**Product**
A small drum-shaped coding robot on wheels. Children dress it in folded card, and its top turns a paper figure. We sell it online.

**Who it is for**
- Children from six who learn to program with a phone and printed maps. They press, poke and pull at everything.
- Each robot is posted singly and must work out of the box.

**What it does**
- Takes commands over Bluetooth Low Energy and drives at 0.2 m/s or more.
- Follows black lines 12 mm wide on white card, counts crossings, and turns on the spot at a crossing.
- Drives on and off maps 1 mm thick.
- Turns a 30 g figure at least 80° each way, side to side within 1 s. The figure's flat foot is 50 mm across; we can add thin inserts to it.
- Measures the distance to obstacles up to 0.5 m ahead, whatever their colour.
- Glows in any colour, seen from all sides and above.

**Limits**
- At most 115 mm across, 85 mm high and 270 g.
- Runs for 2 hours and recharges in 3, from our micro-USB leads (plug bodies up to 10.6 × 8.5 mm).

**Abuse**
- Top: 50 N push anywhere, 90 N pull at its edge.
- Any opening in the front: 30 N poke. Power switch: 30 N.
- Charging plug: 35 N inward, 10 N upward.
- Carton: 0.8 m drop on any side.
- Dry indoor use. EN 71 and EN 62115 apply.

**Making it**
- 20,000 a year, at a plastics moulder with its own toolroom.
- Tools may have one side action at most.
- Final assembly is by hand, without soldering.

**Design reasoning**

## What a child's hand does to it

Driving loads are tiny; hands set the structure. With wheels 38 mm either side of centre and the top's edge 30 mm out, a 50 N push puts 50 × (38 + 30) / 76 = 45 N on one wheel. Pushed at the front, it puts 50 × 30 / 35 = 43 N on a support 35 mm ahead of the axle.

## Main choices

| Question | Chosen | Alternative, and why it loses |
|---|---|---|
| Turning at a crossing | Two driven wheels on one line | A steered wheel on a 60 mm wheelbase, locked at 60°, turns about a point 60 / tan 60° = 35 mm off centre |
| Carrying the top | Its own plain bearing | On a micro servo's 4.8 mm output, 50 N × 30 mm gives 1500 / 10.9 = 138 MPa, too much for acetal |
| Energy | One lithium-polymer cell, 30 g | Four rechargeable AA cells of 27 g bring 228 g to 306 g |
| Light | Four LEDs with light guides | LEDs every 15 mm round two bands: 41 of them, 2.5 A at 60 mA each |
| Holding the figure | Magnets under the disc, steel inserts in the foot | A rigid clip passes a child's twist into the servo's gears |

## Filling the drum

Two 12 × 10 mm gearmotors lie end to end, with wheels outside them. The wheels' outer faces are 83 mm apart. Retaining posts, clearance and wall bring the drum to 100 mm.

Height is a stack: axle at 16 mm, cell tray at 23, cell from 24.6 to 33.6, main board from 36.5 to 38.1, servo from 38.7 to 69.7, disc face at 75.

Five infrared sensors sit 25 mm ahead of the axle, 3.4 mm above the floor. Their 10 mm pitch always leaves one over a 12 mm line, and a crossing darkens the whole row. Obstacles are measured by ultrasound, because infrared reads dark card poorly. The two 16 mm transducers form the eyes.

## Keeping the tyres down at a map's edge

With two fixed glides, the front one on a 1 mm map lifts the axle 0.5 mm and the tyres lose the floor. So only the front glide is fixed. The rear one is a plunger that rises 2 mm and drops 0.5 mm. Its spring is squeezed 24.2 − 20.5 = 3.7 mm at just under 0.1 N/mm, about 0.35 N.

That spring also limits acceleration. With the centre of mass estimated 34 mm up, the bare drum nods above 1.6 to 1.7 m/s². A 30 g figure, even with its mass at disc height, cuts that to 0.35 × 35 / (0.228 × 34 + 0.030 × 75) = 1.2, and a real one stands higher. So the controller's ramp of 1.2 must come down, or the spring be made stiffer.

| Axis | Needed | Available |
|---|---|---|
| Each wheel | Ramp: 0.228 × 1.2 × 0.016 / 2 = 0.002 N m. 1 mm edge: 2.2 N × 5.6 mm / 2 = 0.006 N m | 0.008 N m running, 0.03 stalled |
| Disc | 30 g at 50 mm radius, at speed in 0.1 s: 0.008 N m | 0.05 N m running, 0.18 stalled |

The wheels overhang on the gearboxes' plain bushes. A 45 N push bends the 3 mm D-shaft to about 110 MPa, which steel takes; the bushes need a test.

## A top that takes a push and a pull

A bead under the disc runs on a ledge of the top light ring, and a skirt centres it in the ledge's bore. Even if only 30 mm of ledge carries 50 N, its 1.4 mm root sees 50 × 1.25 × 6 / (30 × 1.4²) = 6 MPa. Farther out the ring rests on 1.6 mm lugs of the cap, which need a test. One lug alone would see 50 × 3.8 / 1.96 = 97 MPa, more than ABS bears, so first the ring's spreading of the load must be worked out, or the lugs thickened. The servo's horn floats in a socket and only turns the disc.

The middle is less certain. A plain 2 mm disc would sink 0.52 × 50 × 29.5² / (2200 × 2³) = 1.3 mm under a fingertip. The carrier below shares the load, but the horn's screw is only 0.6 mm beneath the disc. The pair's sag is still to be calculated; if it exceeds that gap, the disc needs ribs.

The carrier is screwed to the disc from inside, its rim reaching 1.9 mm in under the ledge, and shuts the four magnets in. For a 90 N pull, a 14 mm wide strip of a 2 mm rim beside a screw cup would see 90 × 3.7 / 9.3 = 36 MPa. That is close to what ABS bears, and a torn carrier can let out magnets that a child may swallow. So its plate is 3 mm thick, which gives 90 × 3.7 / 21 = 16 MPa for some 3 g more. The ring's staked studs and the cap's lugs carry the same pull. So does the 2 mm disc that covers the magnets, on a longer arm from its screw bosses: 90 × 4.7 / 9.3 = 45 MPa on a like strip, too much for ABS. Whether its skirt stiffens it enough is still to be shown; if not, the disc must be thicker.

## Light from four LEDs

The LEDs stand at 90° near the board's rim. The upper guide's four pipes feed the upper band and the top ring. Three fingers of the wavy guide bend over the side and rear LEDs and feed the lower band. White keys behind each band's clear face stop it turning.

## One stack, four screws

Snaps between the shell's rings would need undercuts, and the tools have one side action at most. Instead, four screws from below clamp lower ring, wavy guide, main wall and upper guide between base and cap. The cap's bosses stop 0.3 mm short of the floors of their cups, so the pull goes through the rings.

The base's seam runs through the eye centres, so each half-hole opens along the mould's pull. Only the main wall needs a slide, for both rear ports.

## Materials and processes

At 20,000 a year every plastic piece repays a mould.

| Pieces | Material | Process and what it asks |
|---|---|---|
| Base, lower ring, main wall, cap, disc | White ABS | Injection moulded; walls of 2 to 3 mm, drafted |
| Carrier, frame, cell tray, two motor clamps | ABS | Injection moulded; ribs and bosses along the pull |
| Two light guides, top ring | Clear PC | Injection moulded; the ring's eight studs are heat-staked into the cap |
| Hubs, glides, switch slider | Acetal | Injection moulded; slides well, and bends at the snaps |
| Tyres | Silicone | Compression moulded; stripped off the core |
| Glide spring | Stainless steel | Coiled |
| Cell pad, motor cushions | Foam | Die-cut |
| Three circuit boards | FR4 | Etched, populated and soldered |

Gearmotors, servo, cell, transducers, magnets, connectors and screws are bought.

## Power and leads

Stalled drives and white LEDs on a spent cell draw 0.35 + 0.24 + 0.10 + 1.35 = 2.0 A. I allow 2.3 A, against a 3 A plug and fuse.

Six leads plug into the main board. The five from below rise through bays open to its rim, so nothing is threaded. The servo's lead has 100 mm of slack, so the cap can rest on the rim while it is plugged in. No wire crosses a moving joint.

## Assembly and service

1. Fit glides, floor board, drives and clamps into the base.
2. Slide in the range board and set on the lower ring.
3. Add tray, cell, pad and main board; plug in the leads.
4. Lower the wavy guide and main wall, snap in the switch slider, and add the upper guide.
5. Build cap, ring, disc, carrier and servo as one unit. Plug it in and drive the four case screws.

Removing those screws opens the robot again; the cell comes out once the main board's four screws are out too.

## Check against the brief

| Target | Verdict |
|---|---|
| 115 mm across, 85 mm high | Met: 101.5 mm over the switch knob, 75 mm |
| 270 g | Met by estimate: 228 g |
| 0.2 m/s | Met: 2.56 turns/s × 100.5 mm = 0.26 m/s |
| Turn on the spot | Met: both wheels share the drum's centre line |
| Figure 30 g, 80° each way, 1 s | Angle and time met: 90° each way, 180 / 600 = 0.3 s at full speed. The magnets' hold through the disc is to be tested |
| Bluetooth control | To be tested; the radio is on the main board |
| Lines and crossings | To be tested; there are no wheel encoders, so straight running relies on the line |
| 1 mm map edges | To be tested; the rear glide can rise the 1 mm needed but drops only 0.5, so it hangs clear while the wheels are up on the edge. Its drop must grow to 1 mm. The tyres need a grip of 0.37 |
| Obstacles to 0.5 m | To be tested |
| Glow all round | To be tested; evenness is uncertain |
| 2 hours | To be tested. Without the servo, 0.24 + 0.10 + 0.20 + 0.05 = 0.59 A. The LEDs need 3.5 V, so the controller stops at 3.6 V and wastes some charge; with 80 % usable, 1.28 / 0.59 = 2.2 h. That leaves the servo 1.28 / 2 − 0.59 = 0.05 A on average; if it takes more, the LEDs must be dimmed |
| Recharge in 3 hours | To be tested: 1.6 Ah / 0.8 A = 2 h, plus the taper |
| Top: 50 N push | To be tested in the middle, on the cap's lugs and on the wheel bushes. At the rear, the sprung glide rises to its stop and puts 43 N on the 1.6 mm cell tray, whose bending has yet to be worked out |
| Top: 90 N pull | To be tested; the carrier's 3 mm rim sees 16 MPa, but the disc's own edge is unproven |
| Eye poke 30 N | To be tested; webs to the case posts back the range board |
| Switch 30 N | To be tested; the wall stops the slider, not the lever |
| Charging plug | Largest body met: 12 × 9 mm seat. Forces to be tested; the solder joints decide |
| Carton drop | To be tested; foam holds the cell down |
| EN 71, EN 62115 | To be tested |
| One side action, no final soldering | Met, if gearmotors and cell arrive with their leads attached |

design.py (build123d, millimetres) builds the pieces and their assembly, and ends with product, the parts list, where each made piece names the folder of its shop programs. Its other words: bodies: what moves as one, the first standing still; joins: how the copies of a body hold; joints: a tree, each at 0 in the pose drawn; holds_by: the pair that keeps a setting, or hand, or load; stops: copies that meet at the end of a range; rolls: how it runs on the floor; springs: their two ends; cables: drawn only; order: each copy with the way it comes from, and how far; show: about six seconds of the product at work; set: formed after fitting; along: threaded on before the wire is fixed; carries: the load of its use; yearly: how many are made in a year; spec: the ratings, loads, sizes and flows of such a product; drives: what moves each axis; tools: tool points with their payload. Part 1 of 2:

FILE: design.py
"""A two-wheeled coding robot whose top disc turns a paper figure. The eyes look toward -y."""

from functools import cache
from math import cos, radians, sin, sqrt, tan, tanh

from build123d import *


# Moulding
wall = 2.0
rib = 1.2
plate = 1.6
draft = 0.7
play = 0.3
latch_play = 0.2  # behind each catch
lead_in = 0.4
shut_lean = 4  # of edges along which the mould's halves shut on each other
root_r = 0.8  # in inside corners

# Thread-forming screws of 2 mm and their bosses
screw_d, head_d, head_h = 2.0, 3.8, 1.7
short_screw, screw_l = 6, 8
pilot_d, clear_d, boss_d, well_d = 1.6, 2.3, 4.5, 4.8

# Drum
drum_r = 50
lean = 0.75  # the skin narrows upward
skirt_z, skirt_round = 3, 0.8
floor_z = skirt_z + wall
seam_z = 10.2
tongue_x, tongue_round = 28.7, 1.8
tongue_lean = 3  # the mould's halves shut along the flanks, which would gall if upright
lap_w, lap_h, lap_play, lap_from = 1.1, 2, 0.2, 40  # lap joint, from this angle off the front
eye_x, eye_z, eye_hole_d, eye_round = 13, 25.5, 16.4, 0.5
flank_play, flank_from = 0.2, 24  # on the upright flanks of tongue and brow, outside this x
collar_depth = 5.5
key_w, key_t, key_cover, key_play = 3.7, 0.9, 1, 0.1  # a white key in a slot of each band shows as a pale patch through its unbroken clear face
ring_key_w, ring_key_r, ring_key_recess = 2, 33.3, 0.25

# Light bands; the brow is the lower band's middle line, seen from the front
band_z, band_w = 16.9, 2.4
brow = [(0, 40.2), (7.4, 41.1), (16.5, 42.2), (25.2, 40.7), (31.2, 36.8), (35.1, 29.8), (36.3, 20.2)]
brow_foot_r, brow_lean = 3.3, 2
brow_top = 45
wall_top, cap_z = 59, 62.3
lip_h, guide_depth = 1.6, 4
lip_low, lip_top = band_z - band_w / 2 - lip_h, band_z + band_w / 2 + lip_h
finger_angles, finger_w, finger_foot_r = (90, 180, 270), 7, 6  # light fingers that bend over the LEDs
split_h, facet_d, facet_pitch = 4, 0.3, 4  # a V under each finger turns its light along the band, and facets turn it out

# Light pipes of the upper band, one over each LED
pipe_r, pipe_t, pipe_w = 37, 2, 5  # inner radius and thickness at the foot, width at the band
riser_t, riser_top, riser_slant = 1.3, 66, 28  # the inner half rises on, and its slanted end throws the light on the top ring
mirror_z, mirror_land = 60.2, 0.3  # a 45 degree facet turns the outer half outward
prism_r = 42  # where a three-cornered window splits that beam along the band

# Shoulder, top ring and disc
shoulder = [(48.9, 66), (47.3, 69.4), (44.3, 72.1), (40.6, 73.8), (38.3, 74.4)]
ring_r, ring_top, ring_z = 38.1, 74.5, 72.5
disc_r, disc_top, disc_gap = 30.25, 75, 0.5
disc_z = disc_top - wall
seat_r, lug_r, lug_l, lug_w = 36.6, 32.8, 6, 4.6  # the cap's seat for the ring
stake_r, stake_d, stake_head_d, stake_head_h = 35.2, 2.2, 3.6, 0.9
ledge_r, ledge_t = 28.6, 1.4  # the disc's own bearing, which takes all its load
bead_r, bead_w = 29.5, 1  # the disc runs on this bead
carrier_r, carrier_top = 30.5, ring_z - ledge_t - play  # the carrier's rim lies under the ledge
carrier_t = 3  # a 2 mm rim would have little margin in a 90 N pull
carrier_z = carrier_top - carrier_t
disc_screw_r, disc_boss_d, disc_boss_z = 23.5, 4, 68
horn_play = 0.25  # the horn floats in the carrier and only turns it
magnet_d, magnet_h, magnet_r = 8, 2, 18

# Case posts. The cap's bosses stop short of the floors of their cups, so that the whole pull of the four
# case screws clamps lower ring, wavy guide, main wall and upper guide between base and cap
post_r, post_d, post_top, cup_h = 41.5, 7.2, 55.5, 1.5
case_boss_z, boss_gap = post_top - cup_h, 0.3
case_screw_z = case_boss_z - boss_gap - wall

# Inner frame, which hangs the servo under the cap; its uneven arms fit one way only
frame_r, frame_angles = 40.5, (60, 150, 210, 300)
frame_t, frame_rim, arm_w, frame_rib_h, frame_rib_from, servo_boss_h = 2, 4, 8, 3, 9, 6

# Micro servo, 22.2 x 11.8 x 31
servo_l, servo_w, servo_h = 22.2, 11.8, 31
ear_z, ear_t, ear_l, ear_pitch = 16.5, 2.5, 32.2, 28
servo_case_h, servo_dome_h = 23.2, 27.5
spline_d, spline_h, spline_teeth = 4.8, 3, 20
horn_l, horn_hub_d, horn_tip_d, horn_t, horn_h = 32, 7, 4, 1.5, 4
outlet_z = 4.5
servo_z = 38.7
servo_y = (servo_l - servo_w) / 2
ear_top = servo_z + ear_z + ear_t
frame_top = ear_top + frame_t
horn_top = servo_z + servo_h + horn_h - spline_h

# Wheels and 12 x 10 gearmotors with a 3 mm D-shaft
wheel_r, wheel_w, wheel_x, wheel_gap = 16, 7, 38, 1
rim_r, ridge_h, ridge_w, tyre_stretch = 13.5, 1, 2.4, 0.3
hub_cap = 1  # closes the bore, and stops on the shaft's end
hub_d, hub_grip, treads, tyre_keys, tyre_key_w = 6, 0.08, 30, 6, 3
motor_x, motor_w, motor_h = 32, 12, 10
gearbox_l, can_l, tag_l, tag_y = 9, 15, 2, 3.5
shaft_d, shaft_flat, shaft_l, bush_d, bush_h = 3, 2.5, 9.3, 3.9, 0.6
cradle_t, motor_play = 1.3, 0.1
clamp_l, clamp_screw_x, clamp_screw_y, clamp_ear_t = 21, 21, 9.7, 2.4
cushion_x, cushion_l, cushion_w, cushion_t = 18, 12, 10, 8  # foam, squeezed by a quarter, holds a motor up against its clamp
motor_wire_d, comb_y, lanes = 0.8, 9, (1, 3)

# Glides. The front one is fixed; the rear one is sprung with 0.35 N, so that the tyres bear on a map's edge too
glide_d, glide_y, glide_dome_h = 9, 35, 2.4
stem_w, stem_t, stem_h, leg_t, glide_barb = 4, 3, 5, 1, 0.55
glide_rise, glide_drop, glide_bore, glide_flange_d, glide_play = 2, 0.5, 6, 11, 0.15
spring_wire, spring_d, spring_coils, spring_free, spring_z = 0.35, 5.2, 12, 24.2, 2.5

# Cell and its tray. The cell's length includes its protection board, and may be 1 more
cell_l, cell_w, cell_h, protection_l, protection_h = 52, 34, 9, 3, 6.5
cell_play, cell_rib_h = (0.7, 0.5), 0.8  # at the ends and at the sides
tray_z, tray_wall_top = 23, 32.5
cell_lead_y, cell_wire_d = 12.5, 1.3
tray_feet, foot_z = [(i * x, y) for x, y in ((31, -20.5), (18, 28)) for i in (-1, 1)], 16
tray_apron = [(25.5, 15), (22.5, 32), (6, glide_y + 6)]
pad_l, pad_w, pad_t, pad_round = 30, 20, 4, 3  # soft foam, squeezed 28 % by the main board, and 50 % once the cell has swollen by a tenth
cell_z = tray_z + plate
glide_top = tray_z - glide_rise
sleeve_top = glide_top - rib - glide_drop

# Main board
pcb_t = 1.6
main_r, main_z = 44.5, 36.5
main_top = main_z + pcb_t
main_screws = [(i * x, y) for x, y in ((23, -23.5), (9, 30)) for i in (-1, 1)]
front_bay, front_bay_y, front_socket_y, front_lead_y = (5, 18), -26.5, -22.5, -29.5  # bays for the leads, open to the rim
rear_bay_x, rear_bay_y, rear_socket_y, rear_lead_y = 28, 15.5, 11, 19.5
led_angles, led_r, led_h, led_gap = (0, *finger_angles), 39, 1.6, 0.4
crook_r, crook_z = led_r + 1.3, main_top + led_h + led_gap  # the middle of a light finger's free end
usb_angle, usb_r, usb_mouth, usb_edge_r, usb_tongue_w = 162, 43.8, 3.4, 46.6, 10.5
usb_w, usb_h, usb_l = 7.5, 2.5, 5  # micro-B socket
usb_window, usb_relief, port_r = (7.8, 3.5), (12, 9), 48.7  # room for a micro-B plug and its largest body, 10.6 x 8.5
port_flare = 180 - usb_angle + 1  # both ports widen outward, so that one slide forms them
clock_rib_r, clock_rib_t = 45.3, 1  # two ribs in the wall straddle the board's tongue
switch_angle, switch_r, switch_travel = 360 - usb_angle, 39.3, 2
switch_l, switch_w, switch_h, lever_w, lever_l = 8.6, 4.4, 4.7, 2, 4
slider_w, slider_h, slider_play, knob_w, knob_r = 13, 6.6, 0.1, 7, 51.5
tine_t, tine_h, tine_r, fork_gap = 2.1, 2.8, 42.6, lever_w + 2 * slider_play
slider_travel = switch_travel + fork_gap - lever_w  # the lever's stroke and the fork's play
slider_leg_w, slider_leg_t, slider_barb, slit_w = 3, 0.9, 0.45, 1
usb_z, switch_z = main_top + usb_h / 2, main_top + switch_h / 2

# Range board with two 16 x 12 transducers, and floor board with five reflective sensors
can_d, can_h, can_y, can_mouth_d = 16, 12, -46, 12.8
mesh_pitch, mesh_hole = 0.8, 0.6
can_pin_pitch = 10
range_l, range_h, range_z, range_socket_z = 45, 20, 14.5, 20
range_y = can_y + can_h
sensor_w, sensor_h, sensor_z, sensor_y, sensor_pitch = 7, 6, 3.4, -25, 10
floor_l, floor_w, floor_y, floor_socket_x, floor_socket_y = 51, 16, -21.3, -11, -16.5
floor_board_z = sensor_z + sensor_h

# Sockets: pitch, length beyond the pins, depth behind and before the row, height, height with the plug, pin, hole
ZH, XH = (1.5, 3, 1.3, 2.2, 4.5, 5.6, 0.5, 0.75), (2.5, 4.9, 2.35, 3.4, 7, 9.8, 0.7, 0.95)
pin_d, pin_l = 0.5, 2.8
main_sockets = {  # series, ways, x, y; no pin stands over the cell
    "floor": (ZH, 7, -sum(front_bay) / 2, front_socket_y), "range": (ZH, 4, sum(front_bay) / 2, front_socket_y), "servo": (ZH, 3, 0, front_socket_y),
    "left": (ZH, 2, -30.5, rear_socket_y), "right": (ZH, 2, -36.3, rear_socket_y), "cell": (XH, 3, 33.5, rear_socket_y)}

UP = (Align.CENTER, Align.CENTER, Align.MIN)
DOWN = (Align.CENTER, Align.CENTER, Align.MAX)


def polar(r, angle):
    """A place in plan; the angle runs from the front toward the robot's left."""
    return r * sin(radians(angle)), -r * cos(radians(angle))


corners = (45, 135, 225, 315)
case_posts = [polar(post_r, a) for a in corners]
frame_screws = [polar(frame_r, a) for a in frame_angles]
stakes = [polar(stake_r, a + side * 22.5) for a in corners for side in (-1, 1)]
magnets = [polar(magnet_r, a) for a in corners]
disc_screws = [polar(disc_screw_r, a + 45) for a in corners]
clamp_screws = [(i * clamp_screw_x, j * clamp_screw_y) for i in (1, -1) for j in (-1, 1)]
floor_screws = [(i * (floor_l / 2 - 4), floor_socket_y - 0.3) for i in (-1, 1)]
servo_screws = [(0, servo_y + j * ear_pitch / 2) for j in (-1, 1)]
facet_angles = [a for a in range(56, 305, facet_pitch) if all(abs(a - b) > 9 for b in (*finger_angles, usb_angle))]
sensors = [(k * sensor_pitch, sensor_y) for k in range(-2, 3)]
floor_socket = (floor_socket_x, floor_socket_y)
range_socket = (0, range_socket_z - eye_z)
sensor_pins = [(i * 1.4, j * 1.27) for i in (-1, 1) for j in (-1, 1)]
switch_pins, switch_lugs = [(-2, 0), (0, 0), (2, 0)], [(-4.1, 0), (4.1, 0)]
usb_lugs = [(-2.5, 1.46), (2.5, 1.46)]
usb_place = Rot(0, 0, usb_angle) * Pos(0, -usb_r)
switch_place = Rot(0, 0, switch_angle) * Pos(0, -switch_r)


def skin(z):
    """The drum's outer radius."""
    return drum_r - (z - skirt_z) * tan(radians(lean))


def bore(z):
    """The inner radius of base and lower ring, which widens upward."""
    crest = max(z for _, z in brow) - band_w / 2
    return skin(crest) - wall - (crest - z) * tan(radians(draft))


def drum(radius, z0, z1, inset=0.0):
    return Solid.make_cone(radius(z0) - inset, radius(z1) - inset, z1 - z0, Plane.XY.offset(z0))


def peg(d, root, tip):
    """A drafted boss or core pin, d across at its tip."""
    length = abs(tip - root)
    return Solid.make_cone(d / 2 + length * tan(radians(draft)), d / 2, length, Plane((0, 0, root), z_dir=(0, 0, tip - root)))


def pilot(mouth, end):
    """A pilot hole with its lead-in."""
    way = Plane((0, 0, mouth), z_dir=(0, 0, end - mouth))
    depth, r = abs(end - mouth), pilot_d / 2 + 0.03
    return Solid.make_cone(r, r - depth * tan(radians(draft)), depth, way).fuse(Solid.make_cone(r + 0.3, r - 0.1, 0.4, way))


def seam_line():
    """Half of the seam between base and lower ring, seen from the front."""
    foot = tongue_x + (eye_z - seam_z) * tan(radians(tongue_lean))
    with BuildLine() as line:
        Polyline((0, eye_z), (tongue_x, eye_z), (foot, seam_z), (foot + 2 * tongue_round, seam_z))
        fillet(line.vertices().group_by(Axis.Y)[0].sort_by(Axis.X)[0], tongue_round)
    return line.edges().sort_by(Axis.X)[:-1]


def brow_line():
    """Half of the lower band's middle line, seen from the front."""
    with BuildLine():
        down = (sin(radians(brow_lean)), -cos(radians(brow_lean)))
        knee = (brow[-1][0], band_z + brow_foot_r * (1 - sin(radians(brow_lean))))
        arch = Spline(*brow[:-1], knee, tangents=((1, 0), down))
        foot = JernArc(knee, down, brow_foot_r, 90 - brow_lean)
    return [arch.edge(), foot.edge()]


@cache
def under(line, offset=0.0, spread=0.0, inner=25, outer=110, depth=70):
    """What lies under a seam, which crosses the wall squarely and runs on level round the back. spread moves its flanks outward."""
    runs, start = [], Vector(0, eye_z)
    for edge in line():
        if line is seam_line and (edge @ 0 - start).length > 1e-3:
            edge = edge.reversed()
        start, count = edge @ 1, 40 if edge.geom_type == GeomType.BSPLINE else 10
        points = [edge @ (k / count) + (edge % (k / count)).rotate(Axis.Z, 90) * offset for k in range(count + 1)]
        runs.append([((p.X + spread * tanh((p.X / flank_from) ** 6)) / skin(p.Y), p.Y) for p in points])
    left = [[(-s, z) for s, z in run[::-1]] for run in runs[::-1]]
    runs = [*left[:-1], left[-1] + runs[0][1:], *runs[1:]]
    rims = []
    for r in (inner, outer):
        wrapped = [[Vector(r * s, -r * sqrt(1 - s * s), z) for s, z in run] for run in runs]
        wrapped.append([wrapped[-1][-1], Vector(0, r, wrapped[0][0].Z), wrapped[0][0]])
        rims.append([Edge.make_three_point_arc(w[0], w[len(w) // 2], w[-1]) if max(abs(p.Z - w[0].Z) for p in w) < 1e-6
                     else Edge.make_spline(w, parameters=list(range(len(w)))) for w in wrapped])
    top = [Face(Wire([a, Edge.make_line(a @ 1, b @ 1), b, Edge.make_line(b @ 0, a @ 0)])) if a.geom_type == GeomType.CIRCLE
           else Face.make_surface_from_curves(a, b) for a, b in zip(*rims)]
    sides = [Face.extrude(edge, (0, 0, -depth)) for rim in rims for edge in rim]
    return Solid(Shell([*top, *sides, *(face.moved(Pos(0, 0, -depth)) for face in top)])).fix()


def eye_bores(d):
    return [Solid.make_cylinder(d / 2, 20, Plane((x, -drum_r - 5, eye_z), z_dir=(0, 1, 0))) for x in (-eye_x, eye_x)]


@cache
def eyed_drum(z0, z1):
    """The drum with both eye holes, whose mouths are rounded."""
    with BuildPart() as blank:
        add(drum(skin, z0, z1))
        add(eye_bores(eye_hole_d), mode=Mode.SUBTRACT)
        fillet(blank.edges().filter_by(GeomType.BSPLINE), eye_round)
    return blank.part


def key(root, tip, grow=0.0):
    """The tab at the front that clocks a light band, behind the band's face; with grow, its slot."""
    with BuildPart() as tab:
        with BuildSketch(Plane.XY.offset(root)):
            with Locations((0, key_cover + key_play + key_t / 2 - skin(root))):
                Rectangle(key_w + 2 * grow, key_t + 2 * grow)
        extrude(amount=abs(tip - root), dir=(0, 0, tip - root))
    return tab.part


def roots(part, z, side=1):
    """The edges along which walls, ribs and bosses rise from a floor at this height (side -1: hang from it)."""
    walls = [face for face in part.faces() if side * (face.center().Z - z) > 0.01]
    return [edge for face in walls for edge in face.edges() if all(abs((edge @ t).Z - z) < 1e-4 for t in (0, 0.5, 1))]


def round_inside(r):
    """Rounds the inside corners of the open sketch."""
    offset(amount=r)
    offset(amount=-r)


@cache
def make_base():
    cradle_y = motor_w / 2 + motor_play
    cradle_end = motor_x - gearbox_l - can_l - motor_play
    cradle_l = motor_x + motor_play - cradle_end
    seat_z = wheel_r - motor_h / 2 - 2 * motor_play
    with BuildPart() as cradle:
        with BuildSketch(Plane.XY.offset(floor_z)):
            with Locations((cradle_end + cradle_l / 2, 0)):
                Rectangle(cradle_l + 2 * cradle_t, 2 * (cradle_y + cradle_t + 0.1))
        extrude(amount=wheel_r - floor_z, taper=draft)
        for _, y in clamp_screws[:2]:
            with BuildSketch(Plane.XY.offset(floor_z)):
                with Locations((clamp_screw_x, y / 2)):
                    SlotCenterToCenter(abs(y), boss_d + 0.2, rotation=90)
            extrude(amount=wheel_r - floor_z, taper=draft)
        with BuildSketch(Plane.XY.offset(wheel_r)):
            with Locations((cradle_end + cradle_l / 2, 0)):
                Rectangle(cradle_l + 0.1, 2 * cradle_y + 0.1)
        extrude(amount=wheel_r - floor_z, dir=(0, 0, -1), taper=draft, mode=Mode.SUBTRACT)
        with BuildSketch(Plane.XY.offset(floor_z)):  # stops under both ends of the motor
            with Locations((cradle_end + cradle_l / 2, 0)), GridLocations(cradle_l - plate + 0.4, 0, 2, 1):
                Rectangle(plate, 2 * cradle_y + cradle_t)
        extrude(amount=seat_z - floor_z, taper=draft)
        with BuildSketch(Plane.XY.offset(floor_z)):  # post that keeps the wheel on its shaft
            with Locations((wheel_x + wheel_w / 2 + wheel_gap + 0.2, 0)):
                RectangleRounded(wall, hub_d, 0.5, align=(Align.MIN, Align.CENTER))
        extrude(amount=wheel_r + wall - floor_z, taper=draft)
        with Locations((motor_x, 0, wheel_r)):  # seat of the gearbox's bush
            Cylinder(bush_d / 2 + 0.05, 4, rotation=(0, 90, 0), mode=Mode.SUBTRACT)
        with Locations((cradle_end, 0, wheel_r)):  # way for the tags
            Box(4, motor_w - 2, 5.8, mode=Mode.SUBTRACT)
        with Locations(*clamp_screws[:2]):
            add(pilot(wheel_r, floor_z + 0.2), mode=Mode.SUBTRACT)
    with BuildPart() as post:
        add([peg(post_d, floor_z, post_top), peg(post_d + 4 * root_r, floor_z, floor_z - wall / 2)])
        fillet(roots(post, floor_z), root_r)
    with BuildPart() as base:
        add(eyed_drum(skirt_z, brow_top))
        fillet(base.edges().sort_by(Axis.Z)[0], skirt_round)
        add(drum(bore, floor_z, brow_top + 1), mode=Mode.SUBTRACT)
        add(drum(skin, seam_z - 1, brow_top + 1, -1) - under(seam_line) - drum(bore, seam_z - 2, brow_top + 2, 1), mode=Mode.SUBTRACT)
        with BuildSketch(Plane.XZ.rotated((0, 0, lap_from - 90))):  # lap
            Polygon((bore(seam_z), seam_z), (bore(seam_z) + lap_w, seam_z), (bore(seam_z) + lap_w, seam_z + lap_h - lead_in),
                    (bore(seam_z) + lap_w - lead_in, seam_z + lap_h), (bore(seam_z + lap_h), seam_z + lap_h), align=None)
        revolve(axis=Axis.Z, revolution_arc=360 - 2 * lap_from)
        # Ribs beside and under the transducers, and slotted ribs for their board
        for x, length, top in ((eye_x - can_d / 2 - 1, 4, eye_z), (eye_x, 9, eye_z - can_d / 2)):
            front = -sqrt(bore(top) ** 2 - (x - rib) ** 2) - 0.2 if top == eye_z else can_y - 0.1
            with BuildSketch(Plane.XY.offset(floor_z)):
                with Locations((-x, front), (x, front)):
                    Rectangle(rib + 0.2, length, align=(Align.CENTER, Align.MIN))
            extrude(amount=top - floor_z, taper=draft)
        slots = [(i * (range_l / 2 - 1.2), range_y + pcb_t / 2) for i in (-1, 1)]
        with BuildSketch(Plane.XY.offset(floor_z)):
            with Locations(*slots):
                Rectangle(plate, 6.8)
        extrude(amount=range_z + 6 - floor_z, taper=draft)
        with BuildSketch(Plane.XY.offset(floor_z)):  # webs to the posts take a poke in the eye
            with Locations((slots[1][0] - plate / 2, range_y + pcb_t)):
                Rectangle(case_posts[0][0] - slots[1][0], wall, align=(Align.MIN, Align.MIN))
            mirror(about=Plane.YZ)
        extrude(amount=eye_z + can_d / 2 - wall - floor_z, taper=draft)
        with BuildSketch(Plane.XY.offset(range_z + 6)):
            with Locations(*slots):
                Rectangle(3, pcb_t + 0.4)
        extrude(amount=6 + play, dir=(0, 0, -1), taper=1, mode=Mode.SUBTRACT)
        # Motor cradles, and the comb that grips their wires
        add([cradle.part, cradle.part.rotate(Axis.Z, 180)])
        with BuildSketch(Plane.XY.offset(floor_z)):
            with Locations((0, comb_y)):
                Rectangle(2 * lanes[-1] + 4, plate)
        extrude(amount=wheel_r + 1 - floor_z, taper=draft)
        with Locations(*[(side * lane, comb_y, wheel_r - motor_wire_d / 2) for side in (-1, 1) for lane in lanes]):
            Box(motor_wire_d, 2 * plate, wall, align=UP, mode=Mode.SUBTRACT)
        # Bosses for tray and floor board
        for places, top, end in ((tray_feet, foot_z, floor_z + 0.2), (floor_screws, floor_board_z, floor_z - 0.6)):
            with Locations(*places):
                add(peg(boss_d, floor_z, top))
                add(pilot(top, end), mode=Mode.SUBTRACT)
        # Socket of the front glide and sleeve of the rear one
        with BuildSketch(Plane.XY.offset(floor_z)):
            with Locations((0, -glide_y)):
                RectangleRounded(stem_w + 3, stem_t + 3, 1)
        extrude(amount=skirt_z + stem_h - floor_z, taper=1)
        with Locations((0, -glide_y, skirt_z)):
            Box(stem_w + 0.2, stem_t + 0.2, stem_h + 1, align=UP, mode=Mode.SUBTRACT)
        with Locations((0, glide_y)):
            add(peg(glide_flange_d + rib, floor_z, sleeve_top))
            add(peg(glide_d + 2 * glide_play, sleeve_top, glide_dome_h), mode=Mode.SUBTRACT)
        fillet(roots(base, floor_z), root_r)
        chamfer(base.edges().filter_by(GeomType.CIRCLE).filter_by_position(Axis.Z, sleeve_top, sleeve_top).sort_by(SortBy.RADIUS)[0], 0.3)
        # Windows for wheels and floor sensors, and the hollow case posts
        with BuildSketch(Plane.XY.offset(skirt_z)):
            with GridLocations(2 * wheel_x, 0, 2, 1):
                RectangleRounded(wheel_w + 2 * wheel_gap, 2 * sqrt((wheel_r + wheel_gap) ** 2 - (wheel_r - floor_z) ** 2) + 0.6, 1)
            with Locations(*sensors):
                RectangleRounded(sensor_w + 0.6, sensor_w + 0.6, 0.5)
        extrude(amount=wall + root_r, mode=Mode.SUBTRACT)
        with Locations(*case_posts):
            add(post.part)
            add(peg(well_d, skirt_z, case_screw_z), mode=Mode.SUBTRACT)
            add(peg(boss_d + 0.3, post_top, case_screw_z + wall), mode=Mode.SUBTRACT)
            add(peg(clear_d, post_top, case_screw_z), mode=Mode.SUBTRACT)
        chamfer([e for e in base.edges().group_by(Axis.Z)[-1] if e.radius < post_d / 2 - 0.1], lead_in)
    return base.part


@cache
def make_lower_ring():
    with BuildPart() as collars:  # they shut the transducers into the tongue
        add(eye_bores(eye_hole_d + 2 * rib))
        add(eye_bores(eye_hole_d), mode=Mode.SUBTRACT)
        add(drum(skin, seam_z, main_z - play, 1), mode=Mode.INTERSECT)
        add(drum(bore, seam_z, brow_top, collar_depth - wall), mode=Mode.SUBTRACT)
    with BuildPart() as ring:
        add(eyed_drum(seam_z - 1, brow_top))
        add(drum(bore, seam_z - 1, brow_top), mode=Mode.SUBTRACT)
        add(collars.part)
        add(under(brow_line, -band_w / 2, -flank_play), mode=Mode.INTERSECT)
        add(under(seam_line, 0, flank_play), mode=Mode.SUBTRACT)
        with Locations((0, 0, seam_z - 1)):  # rebate for the lap
            Cylinder(bore(seam_z) + lap_w + lap_play, lap_h + lap_play + 1, align=UP, mode=Mode.SUBTRACT)
        add(key(brow[0][1] - band_w, brow[0][1] + band_w / 2 - key_play))
    return ring.part


def brow_slot():
    return key(brow[0][1] - band_w, brow[0][1] + band_w / 2 + play, key_play)


def finger_plane(angle):
    """An upright sketch plane through the axis, which faces a light finger."""
    return Plane.XZ.rotated((0, 0, angle))


@cache
def crook(filled=False):
    """The half turn at the top of the finger at the front: its free end looks down on the LED, and takes a third of the beam."""
    inner, outer = skin(crook_z) - guide_depth, skin(crook_z) - wall - play
    middle = (crook_r + (inner + outer) / 2) / 2
    with BuildPart() as bend:
        with BuildSketch(Plane.XZ.rotated((0, 0, -100))):
            with Locations((middle, crook_z)):
                Circle(outer - middle)
                if not filled:
                    Circle(inner - middle, mode=Mode.SUBTRACT)
                Rectangle(drum_r, drum_r, align=(Align.CENTER, Align.MIN), mode=Mode.INTERSECT)
        revolve(axis=Axis.Z, revolution_arc=20)
        with BuildSketch(Plane.XZ):
            with Locations((0, crook_z)):
                Trapezoid(finger_w, outer - middle + 1, 90 - shut_lean, align=(Align.CENTER, Align.MIN))
        extrude(amount=drum_r, mode=Mode.INTERSECT)
    return bend.part


@cache
def guide_notches():
    """What is left out of the lower band's lips."""
    with BuildPart() as notches:
        with BuildSketch(*[finger_plane(angle) for angle in finger_angles]):  # the Vs
            with Locations((0, lip_low - 1)):
                Polygon((-split_h - lip_h - 1, 0), (split_h + lip_h + 1, 0), (0, split_h + lip_h + 1), align=None)
        extrude(amount=drum_r)
        with BuildSketch(Plane.XY.offset(lip_low - 1)):  # the charging socket passes here as the guide is lowered
            with Locations(usb_place):
                Rectangle(usb_tongue_w + 1, 10)
            with Locations(*[Rot(0, 0, angle) * Pos(0, guide_depth - skin(lip_low - 1) - facet_d + sqrt(2)) for angle in facet_angles]):  # the facets
                Rectangle(2, 2, rotation=45)
        extrude(amount=finger_foot_r + lip_top - lip_low, taper=draft)
        add(drum(skin, lip_low - 2, crook_z, wall + play), mode=Mode.INTERSECT)
    return notches.part


@cache
def finger_outlines():
    foot = finger_w / 2 + (crook_z - lip_top) * tan(radians(shut_lean))
    with BuildPart() as fingers:
        with BuildSketch(*[finger_plane(angle) for angle in finger_angles]) as outline:
            side = [(2 * finger_w, band_z), (2 * finger_w, lip_top), (foot, lip_top), (finger_w / 2, crook_z)]
            Polygon(*side, *[(-x, z) for x, z in side[::-1]], align=None)
            fillet([v for v in outline.vertices() if abs(abs(v.X) - foot) < 0.01], finger_foot_r)
        extrude(amount=drum_r + 2)
    return fingers.part


@cache
def make_wavy_guide():
    low, high = band_z - 5, brow_top + 2
    blank = drum(skin, low - 1, high + 1, -1)
    with BuildPart() as guide:
        add(drum(skin, low, high))
        add(drum(skin, low, high, guide_depth), mode=Mode.SUBTRACT)
        add(under(brow_line, -band_w / 2 - lip_h), mode=Mode.SUBTRACT)
        add(blank - drum(skin, low - 1, high + 1, 6) - under(brow_line, band_w / 2 + lip_h) - finger_outlines(), mode=Mode.SUBTRACT)
        # Rebates for the main wall and the lower ring leave the band and its two lips
        add(blank - drum(skin, low - 1, high + 1, wall + play) - under(brow_line, band_w / 2), mode=Mode.SUBTRACT)
        add((blank - drum(bore, low - 1, high + 1, play)) & under(brow_line, -band_w / 2), mode=Mode.SUBTRACT)
        add([guide_notches(), brow_slot()], mode=Mode.SUBTRACT)
        add([crook().rotate(Axis.Z, angle) for angle in finger_angles])
    return guide.part


def port(angle, z, r):
    """A sketch plane that faces out of the wall."""
    return Plane((*polar(r, angle), z), x_dir=(*polar(1, angle + 90), 0), z_dir=(*polar(1, angle), 0))


def port_opening(angle, z, window, seat, corner_r, reach=4):
    """A window through the wall, in a flat seat."""
    with BuildPart() as opening:
        for depth in (0, wall):
            with BuildSketch(port(angle, z, port_r - wall + depth)):
                RectangleRounded(window[0] + 2 * depth * tan(radians(port_flare)), window[1], corner_r / 2)
        loft(ruled=True)
        with BuildSketch(port(angle, z, port_r)):
            RectangleRounded(*seat, corner_r)
        extrude(amount=reach, taper=-port_flare)
    return opening.part


def usb_opening(reach=4):
    return port_opening(usb_angle, usb_z, usb_window, usb_relief, 1.5, reach)


def slider_opening(reach=4):
    """The ends of the slot stop the slider once the switch's lever is home, so that no hard push reaches the lever."""
    high = slider_h + 2 * slider_play
    return port_opening(switch_angle, switch_z, (fork_gap + 2 * tine_t + slider_travel, high), (slider_w + switch_travel + 2 * play, high + 0.2), 0.3, reach)


@cache
def make_main_wall():
    with BuildPart() as ribs:  # they set the ports on the socket and the switch
        with BuildSketch(Plane.XY.offset(main_z - 2)):
            with Locations(Rot(0, 0, usb_angle) * Pos(0, -clock_rib_r)), GridLocations(usb_tongue_w + 3 * slider_play + clock_rib_t, 0, 2, 1):
                Rectangle(clock_rib_t, skin(wall_top) - wall / 2 - clock_rib_r - play, align=(Align.CENTER, Align.MAX))
        extrude(amount=wall_top - main_z + 2, taper=-draft)
        chamfer(ribs.edges().group_by(Axis.Z)[0], 0.3)
    with BuildPart() as shell:
        add(drum(skin, band_z, wall_top))
        add(drum(skin, band_z, wall_top, wall), mode=Mode.SUBTRACT)
        add(under(brow_line, band_w / 2, flank_play), mode=Mode.SUBTRACT)
        add(ribs.part)
        add([usb_opening(), slider_opening()], mode=Mode.SUBTRACT)
    return shell.part


@cache
def light_pipe():
    """The pipe at the front. It stands over half of the LED, and feeds the upper band and the top ring."""
    slope, band_r, half = tan(radians(draft)), skin(wall_top) - guide_depth, pipe_w / 2
    fall, rise = (wall_top - crook_z) * slope, (riser_top - wall_top) * slope
    inner, outer = pipe_r - fall, pipe_r + pipe_t + fall
    facet_r = inner + riser_t + mirror_land
    fork_r = facet_r + cap_z - mirror_z
    with BuildPart() as pipe:
        with BuildSketch(Plane.YZ) as section:
            Polygon(*[(-r, z) for r, z in (
                (pipe_r, crook_z), (inner, wall_top), (inner + rise, riser_top + riser_t * tan(radians(riser_slant))), (inner + riser_t - rise, riser_top),
                (inner + riser_t, mirror_z), (facet_r, mirror_z), (fork_r, cap_z), (prism_r, cap_z), (prism_r, wall_top), (outer, wall_top),
                (pipe_r + pipe_t, crook_z))], align=None)
            fillet(section.vertices().sort_by_distance((-outer, wall_top))[0], root_r)
        extrude(amount=half, both=True)
        with BuildSketch(Plane.XZ):
            side = [(half - fall, crook_z), (half, wall_top), (half - 2 * rise, 2 * riser_top - wall_top)]
            Polygon(*side, *[(-x, z) for x, z in side[::-1]], align=None)
        extrude(amount=drum_r, mode=Mode.INTERSECT)
        with BuildSketch(Plane.XY.offset(wall_top)):  # the fork into the band
            side = [(half - play, -fork_r - play), (half + band_r - fork_r + 1, -band_r - 1), (band_r - prism_r + 1, -band_r - 1)]
            Polygon(*side[::-1], *[(-x, y) for x, y in side], (0, -prism_r), align=None)
        extrude(amount=cap_z - wall_top, taper=draft)
    return pipe.part


@cache
def make_upper_guide():
    low, high, slope = wall_top - lip_h - lead_in, cap_z + lip_h, tan(radians(draft))
    inner, lower_lip, upper_lip = skin(wall_top) - guide_depth, skin(wall_top) - wall - play, skin(high) - wall - play
    with BuildPart() as guide:
        with BuildSketch(Plane.XZ):
            Polygon((inner + (wall_top - low) * slope, low), (lower_lip - lead_in, low), (lower_lip, low + lead_in), (lower_lip, wall_top),
                    (skin(wall_top), wall_top), (skin(cap_z), cap_z), (upper_lip, cap_z), (upper_lip, high - lead_in),
                    (upper_lip - lead_in, high), (inner + (high - wall_top) * slope, high), (inner, wall_top), align=None)
        revolve(axis=Axis.Z)
        add([light_pipe().rotate(Axis.Z, angle) for angle in led_angles])
        add(key(cap_z, wall_top, key_play), mode=Mode.SUBTRACT)
        with Locations(usb_place * Pos(0, 0, wall_top)):  # notch for the wall's ribs
            Box(usb_tongue_w + 2 * (rib + play + slider_play), 10, wall_top - low, align=DOWN, mode=Mode.SUBTRACT)
    return guide.part


def ring_key(grow=0.0):
    """The tab at the rear that clocks the top ring."""
    with BuildPart() as tab:
        with BuildSketch(Plane.XY.offset(ring_z - plate)):
            with Locations((0, ring_key_r - grow)):
                Rectangle(ring_key_w + 2 * grow, shoulder[-1][0] + 0.5 - ring_key_r + grow, align=(Align.CENTER, Align.MIN))
        extrude(amount=ring_top - ring_key_recess - ring_z + plate + 10 * grow)
    return tab.part


@cache
def make_cap():
    seat_z = ring_z - plate
    with BuildPart() as cap:
        with BuildSketch(Plane.XZ):
            with BuildLine():
                outer = Spline((skin(cap_z), cap_z), *shoulder, tangents=((-tan(radians(lean)), 1), (-1, 0.2)))
                inside = [outer @ t + (outer % t).rotate(Axis.Z, 90) * wall for t in (0.2, 0.4, 0.6)]
                end = (shoulder[-2][0], seat_z)
                inner = Spline((skin(cap_z) - wall, cap_z), *inside, end, tangents=((-tan(radians(2 * lean)), 1), (-1, 0)))
                Polyline(shoulder[-1], (shoulder[-1][0], ring_z), (seat_r, ring_z), (seat_r, seat_z), end)
                Line(inner @ 0, outer @ 0)
            make_face()
        revolve(axis=Axis.Z)
        with BuildSketch(Plane.XY.offset(seat_z)):  # lugs for the ring's studs
            with PolarLocations(lug_r + lug_l / 2, len(stakes), start_angle=corners[0] + 22.5):
                RectangleRounded(lug_l, lug_w, 1.5)
        extrude(amount=plate)
        with Locations(*[(x, y, seat_z) for x, y in stakes]):
            Cylinder(stake_d / 2 + 0.15, plate, align=UP, mode=Mode.SUBTRACT)
        for places, tip in ((case_posts, case_boss_z), (frame_screws, frame_top)):  # bosses
            with Locations(*places):
                add(peg(boss_d, seat_z + 0.4, tip))
                add(pilot(tip, seat_z - 1.5), mode=Mode.SUBTRACT)
        add([key(cap_z, wall_top + key_play), ring_key()])
    return cap.part


@cache
def make_top_ring(staked=True):
    inner, seat_z = disc_r + disc_gap, ring_z - plate
    with BuildPart() as ring:
        with BuildSketch(Plane.XZ) as section:
            Polygon((inner, ring_z), (ledge_r, ring_z), (ledge_r, ring_z - ledge_t), (lug_r - 0.4, ring_z - ledge_t), (lug_r - 0.4, ring_z),
                    (ring_r, ring_z), (ring_r, ring_top), (inner, ring_top), align=None)
            fillet(section.vertices().group_by(Axis.Y)[-1], 0.2)
        revolve(axis=Axis.Z)
        add(ring_key(0.1), mode=Mode.SUBTRACT)
        with Locations(*[(x, y, ring_z) for x, y in stakes]):  # studs
            Cylinder(stake_d / 2, plate, align=DOWN)
        with Locations(*[(x, y, seat_z) for x, y in stakes]):
            if staked:
                Cylinder(stake_head_d / 2, stake_head_h, align=DOWN)
            else:
                Cone(stake_d / 2 - 0.15, stake_d / 2, stake_head_h * (stake_head_d / (stake_d - 0.15)) ** 2, align=DOWN)
    return ring.part


@cache
def make_disc():
    journal = ledge_r - play
    with BuildPart() as disc:
        with BuildSketch(Plane.XY.offset(disc_z)):
            Circle(disc_r)
        extrude(amount=wall)
        fillet(disc.edges().sort_by(Axis.Z)[-1], 0.3)
        with BuildSketch(Plane.XZ):  # the bead runs on the ledge, and the skirt in its bore
            Polygon((bead_r - bead_w / 2, disc_z), (bead_r - bead_w / 4, ring_z), (bead_r + bead_w / 4, ring_z), (bead_r + bead_w / 2, disc_z), align=None)
            Polygon((journal - rib, disc_z), (journal - rib, carrier_top), (journal - lead_in, carrier_top), (journal, carrier_top + lead_in), (journal, disc_z), align=None)
        revolve(axis=Axis.Z)
        with Locations(*disc_screws):
            add(peg(disc_boss_d, disc_z, disc_boss_z))
            add(pilot(disc_boss_z, disc_z), mode=Mode.SUBTRACT)
    return disc.part


def horn_outline(grow=0.0):
    tip = (horn_l - horn_tip_d) / 2
    with BuildSketch() as outline:
        Circle(horn_hub_d / 2 + grow)
        Polygon(*[(x * tip, y * (w / 2 + grow)) for x, y, w in ((-1, -1, horn_tip_d), (0, -1, horn_hub_d - 1), (1, -1, horn_tip_d),
                                                                 (1, 1, horn_tip_d), (0, 1, horn_hub_d - 1), (-1, 1, horn_tip_d))], align=None)
        with GridLocations(2 * tip, 0, 2, 1):
            Circle(horn_tip_d / 2 + grow)
    return outline.sketch


@cache
def make_carrier():
    """It is screwed to the disc from inside the case, and shuts the magnets in."""
    pocket_d, cup_d = magnet_d + 0.2, disc_boss_d + 0.2
    with BuildPart() as carrier:
        with BuildSketch(Plane.XY.offset(carrier_z)):
            Circle(carrier_r)
        extrude(amount=carrier_t)
        with BuildSketch(Plane.XY.offset(carrier_top)):  # pockets of the magnets
            with Locations(*magnets):
                Circle(pocket_d / 2 + rib)
                Circle(pocket_d / 2, mode=Mode.SUBTRACT)
        extrude(amount=disc_z - 0.1 - carrier_top)
        with BuildSketch(Plane.XY.offset(carrier_z)):  # socket of the horn, with a wide lead-in
            add(horn_outline(horn_play))
        extrude(amount=carrier_t, mode=Mode.SUBTRACT)
        chamfer(carrier.faces().sort_by(Axis.Z)[0].inner_wires()[0].edges(), 0.9)
        with Locations(*disc_screws):  # sunk cups that sit over the disc's bosses
            add(peg(cup_d + 2 * rib, carrier_z, disc_boss_z - plate))
            add(peg(cup_d, carrier_top, disc_boss_z), mode=Mode.SUBTRACT)
            add(peg(clear_d, disc_boss_z - plate, disc_boss_z), mode=Mode.SUBTRACT)
    return carrier.part


@cache
def make_frame():
    """The servo comes in from below, gear cover first, so that its lead passes through nothing."""
    cup_d = boss_d + 0.2 + 2 * rib
    with BuildPart() as frame:
        with BuildSketch(Plane.XY.offset(ear_top)):
            for place in frame_screws:
                SlotCenterPoint(Vector(place) / 2, place, arm_w)
            with Locations((0, servo_y)):
                RectangleRounded(servo_w + 2 * frame_rim, ear_l + 2 * frame_rim, 3)
            round_inside(wall)
        extrude(amount=frame_t, taper=1)
        with BuildSketch(Plane.XY.offset(frame_top)):  # a rib along each arm
            for angle in frame_angles:
                start, end = frame_rib_from / abs(sin(radians(angle))), frame_r - cup_d / 2 - 2 * root_r
                SlotCenterPoint(polar((start + end) / 2, angle), polar(end, angle), rib)
        extrude(amount=frame_rib_h, taper=draft)
        with Locations(*servo_screws):
            add(peg(boss_d, frame_top, ear_top + servo_boss_h))
        fillet(roots(frame, frame_top), root_r)
        with Locations(*servo_screws):
            add(pilot(ear_top, ear_top + servo_boss_h), mode=Mode.SUBTRACT)
        with Locations(*[(x, y, frame_top) for x, y in frame_screws]):  # cups for the cap's bosses
            Cone(cup_d / 2 + 0.1, cup_d / 2, cup_h, align=UP)
            Cone(boss_d / 2 + 0.1, boss_d / 2 + 0.1 + 0.3, cup_h, align=UP, mode=Mode.SUBTRACT)
            Cylinder(clear_d / 2, frame_t, align=DOWN, mode=Mode.SUBTRACT)
        with BuildSketch(Plane.XY.offset(ear_top)):
            with Locations((0, servo_y)):
                RectangleRounded(servo_w + play, servo_l + play, 0.6)
        extrude(amount=frame_t + root_r, mode=Mode.SUBTRACT)
        chamfer(frame.faces().sort_by(Axis.Z)[0].inner_wires().sort_by(SortBy.LENGTH)[-1].edges(), 0.2)
    return frame.part


@cache
def make_tray():
    pocket = (cell_l + 2 * (cell_play[0] + cell_rib_h), cell_w + 2 * (cell_play[1] + cell_rib_h))
    cup_d = well_d + 2 * rib
    with BuildSketch(Plane.XY.offset(tray_z)) as plan:
        Polygon(*tray_apron, *[(-x, y) for x, y in tray_apron[::-1]], align=None)  # it carries the rear bosses and seats the glide's spring
        fillet(plan.vertices().filter_by_position(Axis.Y, pocket[1], drum_r) + plan.vertices().group_by(Axis.Y)[1], 4)
        RectangleRounded(pocket[0] + 3.4, pocket[1] + 3.4, 3)
        for x, y in main_screws[:2]:
            SlotCenterPoint((x, y + 7), (x, y), boss_d + 2)
        for x, y in tray_feet[:2]:
            SlotCenterPoint((x * 0.87, y * 0.87), (x, y), cup_d + 0.8)
        round_inside(wall)
    with BuildPart() as tray:
        with Locations((0, 0, tray_z)):
            Cylinder(drum_r, plate, align=UP)
        with BuildSketch(Plane.XY.offset(cell_z)):
            RectangleRounded(pocket[0] + 2.6, pocket[1] + 2.6, 2.6)
            for x, y in main_screws:  # gussets tie the bosses to the wall
                with Locations((x, y / 2)):
                    Rectangle(rib + 0.2, abs(y))
            with Locations((0, main_screws[-1][1])):
                Rectangle(2 * main_screws[-1][0], rib + 0.2)
            with Locations(*main_screws):
                Circle(boss_d / 2 + 0.2)
            round_inside(1)
        extrude(amount=tray_wall_top - cell_z, taper=draft)
        with BuildSketch(Plane.XY.offset(tray_wall_top)):
            RectangleRounded(pocket[0] + 0.2, pocket[1] + 0.2, 1.5)
        extrude(amount=tray_wall_top - cell_z, dir=(0, 0, -1), taper=draft, mode=Mode.SUBTRACT)
        with Locations(*tray_feet):  # sunk feet that sit over the base's bosses
            add(peg(cup_d, tray_z, foot_z - 1))
        fillet(roots(tray, cell_z) + roots(tray, tray_z, -1), root_r)
        extrude(plan.sketch, amount=main_z - tray_z, both=True, mode=Mode.INTERSECT)
        with BuildSketch(Plane.XY.offset(cell_z)):  # half-round ribs that locate the cell
            with GridLocations(cell_w / 2, pocket[1] + 0.6, 2, 2):
                Circle(cell_rib_h + 0.3)
            with GridLocations(pocket[0] + 0.6, cell_w / 3, 2, 2):
                Circle(cell_rib_h + 0.3)
            Rectangle(pocket[0] + 0.8, pocket[1] + 0.8, mode=Mode.INTERSECT)
        extrude(amount=tray_wall_top - cell_z, taper=draft)
        with BuildSketch(Plane.XY.offset(tray_wall_top)):  # notch for the lead at the cell's tab end
            with Locations((pocket[0] / 2 + 0.6, cell_lead_y)):
                Rectangle(3, 7)
        extrude(amount=6, dir=(0, 0, -1), taper=2, mode=Mode.SUBTRACT)
        with Locations(*main_screws):
            add(peg(boss_d, tray_wall_top, main_z))
            add(pilot(main_z, cell_z + 0.2), mode=Mode.SUBTRACT)
        with Locations((0, glide_y, tray_z)):  # spigot in the spring
            Cone(1, spring_d / 2 - spring_wire - play, wall, align=DOWN)
        with Locations(*tray_feet):
            add(peg(well_d, cell_z + root_r, foot_z + plate), mode=Mode.SUBTRACT)
            add(peg(boss_d + 0.2, foot_z - 1, foot_z), mode=Mode.SUBTRACT)
            add(peg(clear_d, foot_z, foot_z + plate), mode=Mode.SUBTRACT)
    return tray.part


def clamp_body():
    with BuildPart() as body:
        with BuildSketch():
            with Locations((motor_play + cradle_t, 0)):
                Rectangle(clamp_l, motor_w + 2 * (motor_play + cradle_t + 0.1), align=(Align.MAX, Align.CENTER))
        extrude(amount=motor_h / 2 + plate, taper=1)
        fillet(body.edges().group_by(Axis.Z)[-1].filter_by(Axis.X), 1)
        split(bisect_by=Plane((motor_play + cradle_t - clamp_l, 0, 0), z_dir=(1, 0, -tan(radians(shut_lean)))))  # the open end leans
    return body.part


@cache
def make_clamp():
    """Its origin lies on the axle, in the gearbox's face."""
    half, height, screw_x = motor_w / 2 + motor_play, motor_h / 2, clamp_screw_x - motor_x
    with BuildPart() as clamp:
        add(clamp_body())
        with BuildSketch():
            with Locations((screw_x, 0)):
                SlotCenterToCenter(2 * clamp_screw_y, boss_d + 1, rotation=90)
        extrude(amount=clamp_ear_t)
        with BuildSketch():
            with Locations((motor_play + 0.05, 0)):
                Rectangle(clamp_l, 2 * half + 0.05, align=(Align.MAX, Align.CENTER))
        extrude(amount=height, taper=draft, mode=Mode.SUBTRACT)
        Cylinder(bush_d / 2 + 0.05, 4, rotation=(0, 90, 0), mode=Mode.SUBTRACT)
        with Locations((screw_x, 0, 0)), GridLocations(0, 2 * clamp_screw_y, 1, 2):
            Cylinder(clear_d / 2, clamp_ear_t, align=UP, mode=Mode.SUBTRACT)
    return clamp.part


def d_section(less=0.0):
    with BuildSketch() as section:
        Circle((shaft_d - less) / 2)
        with Locations((shaft_flat - shaft_d / 2 - less / 2, 0)):
            Rectangle(shaft_d, shaft_d, align=(Align.MIN, Align.CENTER), mode=Mode.SUBTRACT)
    return section.sketch


@cache
def make_hub():
    half, web, inner = wheel_w / 2, 0.9, rim_r - 1.5
    shaft_end = motor_x + shaft_l - wheel_x
    with BuildPart() as hub:
        with BuildSketch(Plane.XZ):
            side = [(0, half), (hub_d / 2, half), (hub_d / 2 + 0.1, web), (inner - 0.1, web), (inner, half), (rim_r - lead_in, half),
                    (rim_r, half - lead_in), (rim_r, ridge_w / 2), (rim_r + ridge_h, ridge_w / 2 - 0.2)]
            Polygon(*[(r, -z) for r, z in side], *side[::-1], align=None)
        revolve(axis=Axis.Z)
        with PolarLocations((inner + hub_d / 2) / 2, 6):
            Hole(2.4)
        with PolarLocations(rim_r + ridge_h, tyre_keys, start_angle=180 / tyre_keys):  # notches that drive the tyre
            Box(2 * ridge_h, tyre_key_w, ridge_w + 0.1, mode=Mode.SUBTRACT)
        with Locations((0, 0, half)):
            Cone(hub_d / 2, hub_d / 2 - 1, shaft_end + hub_cap - half, align=UP)
        with BuildSketch(Plane.XY.offset(-half)):
            add(d_section(hub_grip))
        extrude(amount=half + shaft_end, mode=Mode.SUBTRACT)
        with Locations((0, 0, -half)):
            Cone(shaft_d / 2 + lead_in, shaft_d / 2 - 0.6, 1, align=UP, mode=Mode.SUBTRACT)
    return hub.part

@cache
def make_tyre():
    half, inner = wheel_w / 2, rim_r - tyre_stretch
    with BuildPart() as tyre:
        with BuildSketch(Plane.XZ) as section:
            side = [(wheel_r, half), (inner, half), (inner, ridge_w / 2 + 0.03), (rim_r + ridge_h, ridge_w / 2 - 0.2)]
            Polygon(*[(r, -z) for r, z in side[::-1]], *side, align=None)
            fillet(section.vertices().group_by(Axis.X)[-1], 0.8)
        revolve(axis=Axis.Z)
        with PolarLocations(rim_r + ridge_h, tyre_keys, start_angle=180 / tyre_keys):
            Box(2 * ridge_h, tyre_key_w, ridge_w + 0.1)
        with PolarLocations(wheel_r + 0.1, treads, start_angle=180 / treads):
            Cylinder(0.5, wheel_w, mode=Mode.SUBTRACT)
    return tyre.part


@cache
def make_glide():
    out, catch = stem_w / 2, skirt_z + stem_h + latch_play
    with BuildPart() as glide:
        with BuildSketch(Plane.XZ):
            with BuildLine():
                TangentArc((0, 0), (glide_d / 2, glide_dome_h), tangent=(1, 0))
                Polyline((glide_d / 2, glide_dome_h), (glide_d / 2, skirt_z), (0, skirt_z), (0, 0))
            make_face()
        revolve(axis=Axis.Z)
        with BuildSketch(Plane.XZ):  # two snap legs
            Polygon((out - leg_t, skirt_z), (out, skirt_z), (out, catch), (out + glide_barb, catch), (out + glide_barb, catch + 0.3),
                    (out - 0.3, catch + 1.8), (out - leg_t, catch + 1.8), align=None)
            mirror(about=Plane.YZ)
        extrude(amount=stem_t / 2, both=True)
    return glide.part


@cache
def make_rear_glide():
    """A plunger that drops into its sleeve from above; its flange stops on the sleeve and on the tray."""
    r, flange_z, slope = glide_d / 2, glide_top - rib, tan(radians(draft))
    with BuildPart() as glide:
        with BuildSketch(Plane.XZ):
            with BuildLine():
                TangentArc((0, 0), (r, glide_dome_h), tangent=(1, 0))
                Polyline((r, glide_dome_h), (r + (flange_z - glide_dome_h) * slope, flange_z), (glide_flange_d / 2, flange_z), (glide_flange_d / 2, glide_top),
                         (glide_bore / 2 + 0.6, glide_top), (glide_bore / 2 + (flange_z - spring_z) * slope, flange_z), (glide_bore / 2, spring_z), (0, spring_z), (0, 0))
            make_face()
        revolve(axis=Axis.Z)
    return glide.part


@cache
def make_glide_spring():
    with BuildPart() as spring:
        Cylinder(spring_d / 2, tray_z - spring_z, align=UP)
        Hole(spring_d / 2 - spring_wire)
    return spring.part


def slider_catch():
    """The radius at which the slider's barbs lie behind the wall."""
    return skin(switch_z + slider_h / 2) - wall - latch_play


def slider_edge(r):
    """Half of the slider's height, which narrows toward the knob."""
    return slider_h / 2 - (r - slider_catch()) * tan(radians(shut_lean))


def slider_wedge():
    with BuildPart() as wedge:
        with BuildSketch(Plane.YZ):
            side = [(-r, slider_edge(r)) for r in (tine_r, knob_r + 1)]
            Polygon(*side, *[(y, -z) for y, z in side[::-1]], align=None)
        extrude(amount=slider_w, both=True)
    return wedge.part


@cache
def make_slider():
    """It snaps into the wall from outside, over the lever. Its origin lies on the drum's axis, and the knob points to -y."""
    back, roof, catch = port_r + slider_play, knob_r - rib, slider_catch()
    leg_top, leg_root = slider_h / 2, slider_edge(roof)
    with BuildPart() as slider:
        with BuildSketch():  # plate and knob, with its grip
            with Locations((0, -back)):
                Rectangle(slider_w, rib, align=(Align.CENTER, Align.MAX))
                Rectangle(knob_w, knob_r - back, align=(Align.CENTER, Align.MAX))
                Rectangle(slider_leg_w + 2 * slit_w, roof - back, align=(Align.CENTER, Align.MAX), mode=Mode.SUBTRACT)
            with Locations((0, -knob_r)), GridLocations(1.6, 0, 4, 1):
                Circle(0.3, mode=Mode.SUBTRACT)
        extrude(amount=slider_h / 2, both=True)
        add(slider_wedge(), mode=Mode.INTERSECT)
        with BuildSketch():  # fork that straddles the lever
            side, flare = fork_gap / 2 + tine_t, (wall + slider_play) * tan(radians(port_flare))
            Polygon((fork_gap / 2, -roof), (side, -roof), (side + flare, -back), (side, wall - port_r), (side, -tine_r), (side - tine_t / 2, -tine_r),
                    (fork_gap / 2, -tine_r - tine_t / 2), align=None)
            mirror(about=Plane.YZ)
        extrude(amount=tine_h / 2, both=True)
        with BuildSketch(Plane.YZ):  # two snap legs that run in the slot
            Polygon((-roof, leg_root - slider_leg_t), (1.3 - catch, slider_edge(catch - 1.3) - slider_leg_t), (1.3 - catch, leg_top - 0.3), (0.2 - catch, leg_top + slider_barb),
                    (-catch, leg_top + slider_barb), (-catch, leg_top), (-roof, leg_root), align=None)
            mirror(about=Plane.XZ)
        extrude(amount=slider_leg_w / 2, both=True)
    return slider.part


@cache
def make_pad():
    with BuildPart() as pad:
        with BuildSketch():
            RectangleRounded(pad_l, pad_w, pad_round)
        extrude(amount=pad_t)
    return pad.part


@cache
def make_cushion():
    with BuildPart() as cushion:
        with BuildSketch():
            RectangleRounded(cushion_l, cushion_w, pad_round)
        extrude(amount=cushion_t)
    return cushion.part


def pin_row(series, ways, x=0.0, y=0.0):
    return [(x + (k - (ways - 1) / 2) * series[0], y) for k in range(ways)]


@cache
def main_outline():
    with BuildSketch() as outline:
        Circle(main_r)
        with Locations(Rot(0, 0, usb_angle) * Pos(0, -usb_edge_r)):  # tongue under the charging socket
            Rectangle(usb_tongue_w, 5, align=(Align.CENTER, Align.MIN))
        for angle in (corners[0], corners[-1]):  # notches for the front posts
            SlotCenterPoint(polar(post_r + 5, angle), polar(post_r, angle), post_d + 1.6, mode=Mode.SUBTRACT)
        post_x, post_y = case_posts[1]
        for side in (-1, 1):  # bays for the leads; the rear ones take the posts too
            with Locations((side * sum(front_bay) / 2, front_bay_y)):
                Rectangle(front_bay[1] - front_bay[0], main_r, align=(Align.CENTER, Align.MAX), mode=Mode.SUBTRACT)
            clear = post_x - post_d / 2 - 0.8
            bay = [(main_r, rear_bay_y), (main_r, main_r), (clear, main_r), (clear, post_y - post_d / 2), (rear_bay_x, post_y - post_d), (rear_bay_x, rear_bay_y)]
            Polygon(*[(side * x, y) for x, y in bay[::side]], align=None, mode=Mode.SUBTRACT)
        notch_ends = [polar(post_r, angle) for angle in (corners[0], corners[-1])]
        fillet([v for v in outline.vertices() if abs(v.Y) > 1 and all(abs((v.center() - Vector(p)).length - post_d / 2 - 0.8) > 0.01 for p in notch_ends)], 0.8)
    return outline.sketch


@cache
def make_main_board():
    with BuildPart() as board:
        extrude(main_outline(), amount=pcb_t)
        with Locations(*main_screws):
            Hole(1.1)
        for socket in main_sockets.values():
            with Locations(*pin_row(*socket)):
                Hole(socket[0][-1] / 2)
        for place, pins, d in ((switch_place, switch_pins, 0.9), (switch_place, switch_lugs, 1.5), (usb_place, usb_lugs, 0.85)):
            with Locations(place), Locations(*pins):
                Hole(d / 2)
    return board.part


@cache
def range_outline():
    with BuildSketch() as outline:
        with Locations((0, range_z + range_h / 2 - eye_z)):
            RectangleRounded(range_l, range_h, 1)
    return outline.sketch


@cache
def make_range_board():
    """Its origin lies between the eyes."""
    with BuildPart() as board:
        extrude(range_outline(), amount=pcb_t)
        with GridLocations(2 * eye_x, can_pin_pitch, 2, 2):
            Hole(0.6)
        with Locations(*pin_row(ZH, 4, *range_socket)):
            Hole(ZH[-1] / 2)
    return board.part


@cache
def floor_outline():
    with BuildSketch() as outline:
        with Locations((0, floor_y)):
            RectangleRounded(floor_l, floor_w, 3)
    return outline.sketch


@cache
def make_floor_board():
    with BuildPart() as board:
        extrude(floor_outline(), amount=pcb_t)
        with Locations(*floor_screws):
            Hole(1.1)
        with Locations(*sensors), Locations(*sensor_pins):
            Hole(0.4)
        with Locations(*pin_row(ZH, 7, *floor_socket)):
            Hole(ZH[-1] / 2)
    return board.part


# Bought parts


def make_screw(length):
    with BuildPart() as screw:
        with BuildSketch(Plane.XZ):
            with BuildLine():
                Polyline((1.3, head_h), (0, head_h), (0, -length), (0.2, -length), (screw_d / 2, 0.8 * screw_d - length), (screw_d / 2, 0), (head_d / 2, 0), (head_d / 2, 0.9))
                TangentArc((head_d / 2, 0.9), (1.3, head_h), tangent=(0, 1))
            make_face()
        revolve(axis=Axis.Z)
        with Locations((0, 0, head_h)), PolarLocations(0, 2, angular_range=180):
            Box(2, 0.5, 1, align=DOWN, mode=Mode.SUBTRACT)
    return screw.part


def make_gearmotor():
    """The shaft points to +z from the gearbox's face."""
    with BuildPart() as motor:
        for z in (0, -5, 0.8 - gearbox_l):  # brass plates
            with BuildSketch(Plane.XY.offset(z)):
                RectangleRounded(motor_h, motor_w, 0.6)
            extrude(amount=-0.8)
        with Locations((-3, 3.6), (3, -3.6)):  # pillars
            Cylinder(1, gearbox_l, align=DOWN)
        for x, y, z, d, width in ((0, 0, -0.8, 7, 1.6), (1.6, 2.6, -2.4, 6, 1.2), (-1.6, -2.6, -3.6, 6, 1.4), (0, 2, -5.8, 6.4, 1.2), (0, -1.5, -7, 5, 1.2)):
            with Locations((x, y, z)):  # spur gears
                Cylinder(d / 2, width, align=DOWN)
        Cylinder(bush_d / 2, bush_h, align=UP)
        with BuildSketch(Plane.XY.offset(-gearbox_l)):
            Circle(motor_w / 2)
            Rectangle(motor_h, motor_w, mode=Mode.INTERSECT)
        extrude(amount=-can_l)
        with Locations((0, 0, -gearbox_l - can_l)):
            Cylinder(2.5, 1.5, align=DOWN)
            with GridLocations(0, 2 * tag_y, 1, 2):
                Box(1.5, 0.3, tag_l, align=DOWN)
        with GridLocations(0, 9, 1, 2):  # M1.6 holes
            Cylinder(0.8, 0.8, align=DOWN, mode=Mode.SUBTRACT)
        with Locations((0, 0, bush_h)):
            Cylinder(shaft_d / 2 + 0.02, 2.6, align=DOWN, mode=Mode.SUBTRACT)
    return motor.part


def make_motor_shaft():
    with BuildPart() as shaft:
        extrude(d_section(), amount=shaft_l)
        with Locations((0, 0, -2)):
            Cylinder(shaft_d / 2, 2 + 2 * bush_h, align=UP)
        chamfer(shaft.edges().group_by(Axis.Z)[-1], 0.2)
    return shaft.part


def spline_section():
    with BuildSketch() as section:
        Polygon(*[polar(spline_d / 2 - 0.25 * (k % 2), k * 180 / spline_teeth) for k in range(2 * spline_teeth)], align=None)
    return section.sketch


def make_servo():
    """Its origin lies in its underside, on the output's axis."""
    with BuildPart() as servo:
        with BuildSketch():
            with Locations((0, servo_y)):
                RectangleRounded(servo_w, servo_l, 0.6)
        extrude(amount=servo_case_h)
        with BuildSketch(Plane.XY.offset(ear_z)):
            with Locations((0, servo_y)):
                RectangleRounded(servo_w, ear_l, 1)
            with Locations(*servo_screws):
                Circle(screw_d / 2 + 0.1, mode=Mode.SUBTRACT)
        extrude(amount=ear_t)
        with BuildSketch(Plane.XY.offset(servo_case_h)):  # gear cover
            Circle(servo_w / 2 - 0.1)
            with Locations((0, servo_w / 2)):
                Circle(2.8)
        extrude(amount=servo_dome_h - servo_case_h)
        with Locations((0, 0, servo_dome_h)):
            Cylinder(spline_d / 2 + 0.05, 4, align=DOWN, mode=Mode.SUBTRACT)
        with Locations((0, -servo_w / 2, outlet_z)):  # outlet of the lead
            Box(4.6, 1, 1.6, mode=Mode.SUBTRACT)
    return servo.part


def make_servo_output():
    with BuildPart() as output:
        with Locations((0, 0, servo_dome_h - 4)):
            Cylinder(spline_d / 2, servo_h - spline_h - servo_dome_h + 4, align=UP)
        with BuildSketch(Plane.XY.offset(servo_h)):
            add(spline_section())
        extrude(amount=-spline_h)
        add(pilot(servo_h, servo_h - 6.5), mode=Mode.SUBTRACT)
    return output.part


def make_horn():
    """Its origin lies in its top face."""
    with BuildPart() as horn:
        extrude(horn_outline(), amount=-horn_t)
        Cylinder(horn_hub_d / 2, horn_h, align=DOWN)
        with BuildSketch(Plane.XY.offset(-horn_h)):
            add(spline_section())
        extrude(amount=spline_h, mode=Mode.SUBTRACT)
        Hole(clear_d / 2)
        with GridLocations(20, 0, 2, 1), GridLocations(2.5, 0, 4, 1):
            Hole(0.5)
    return horn.part
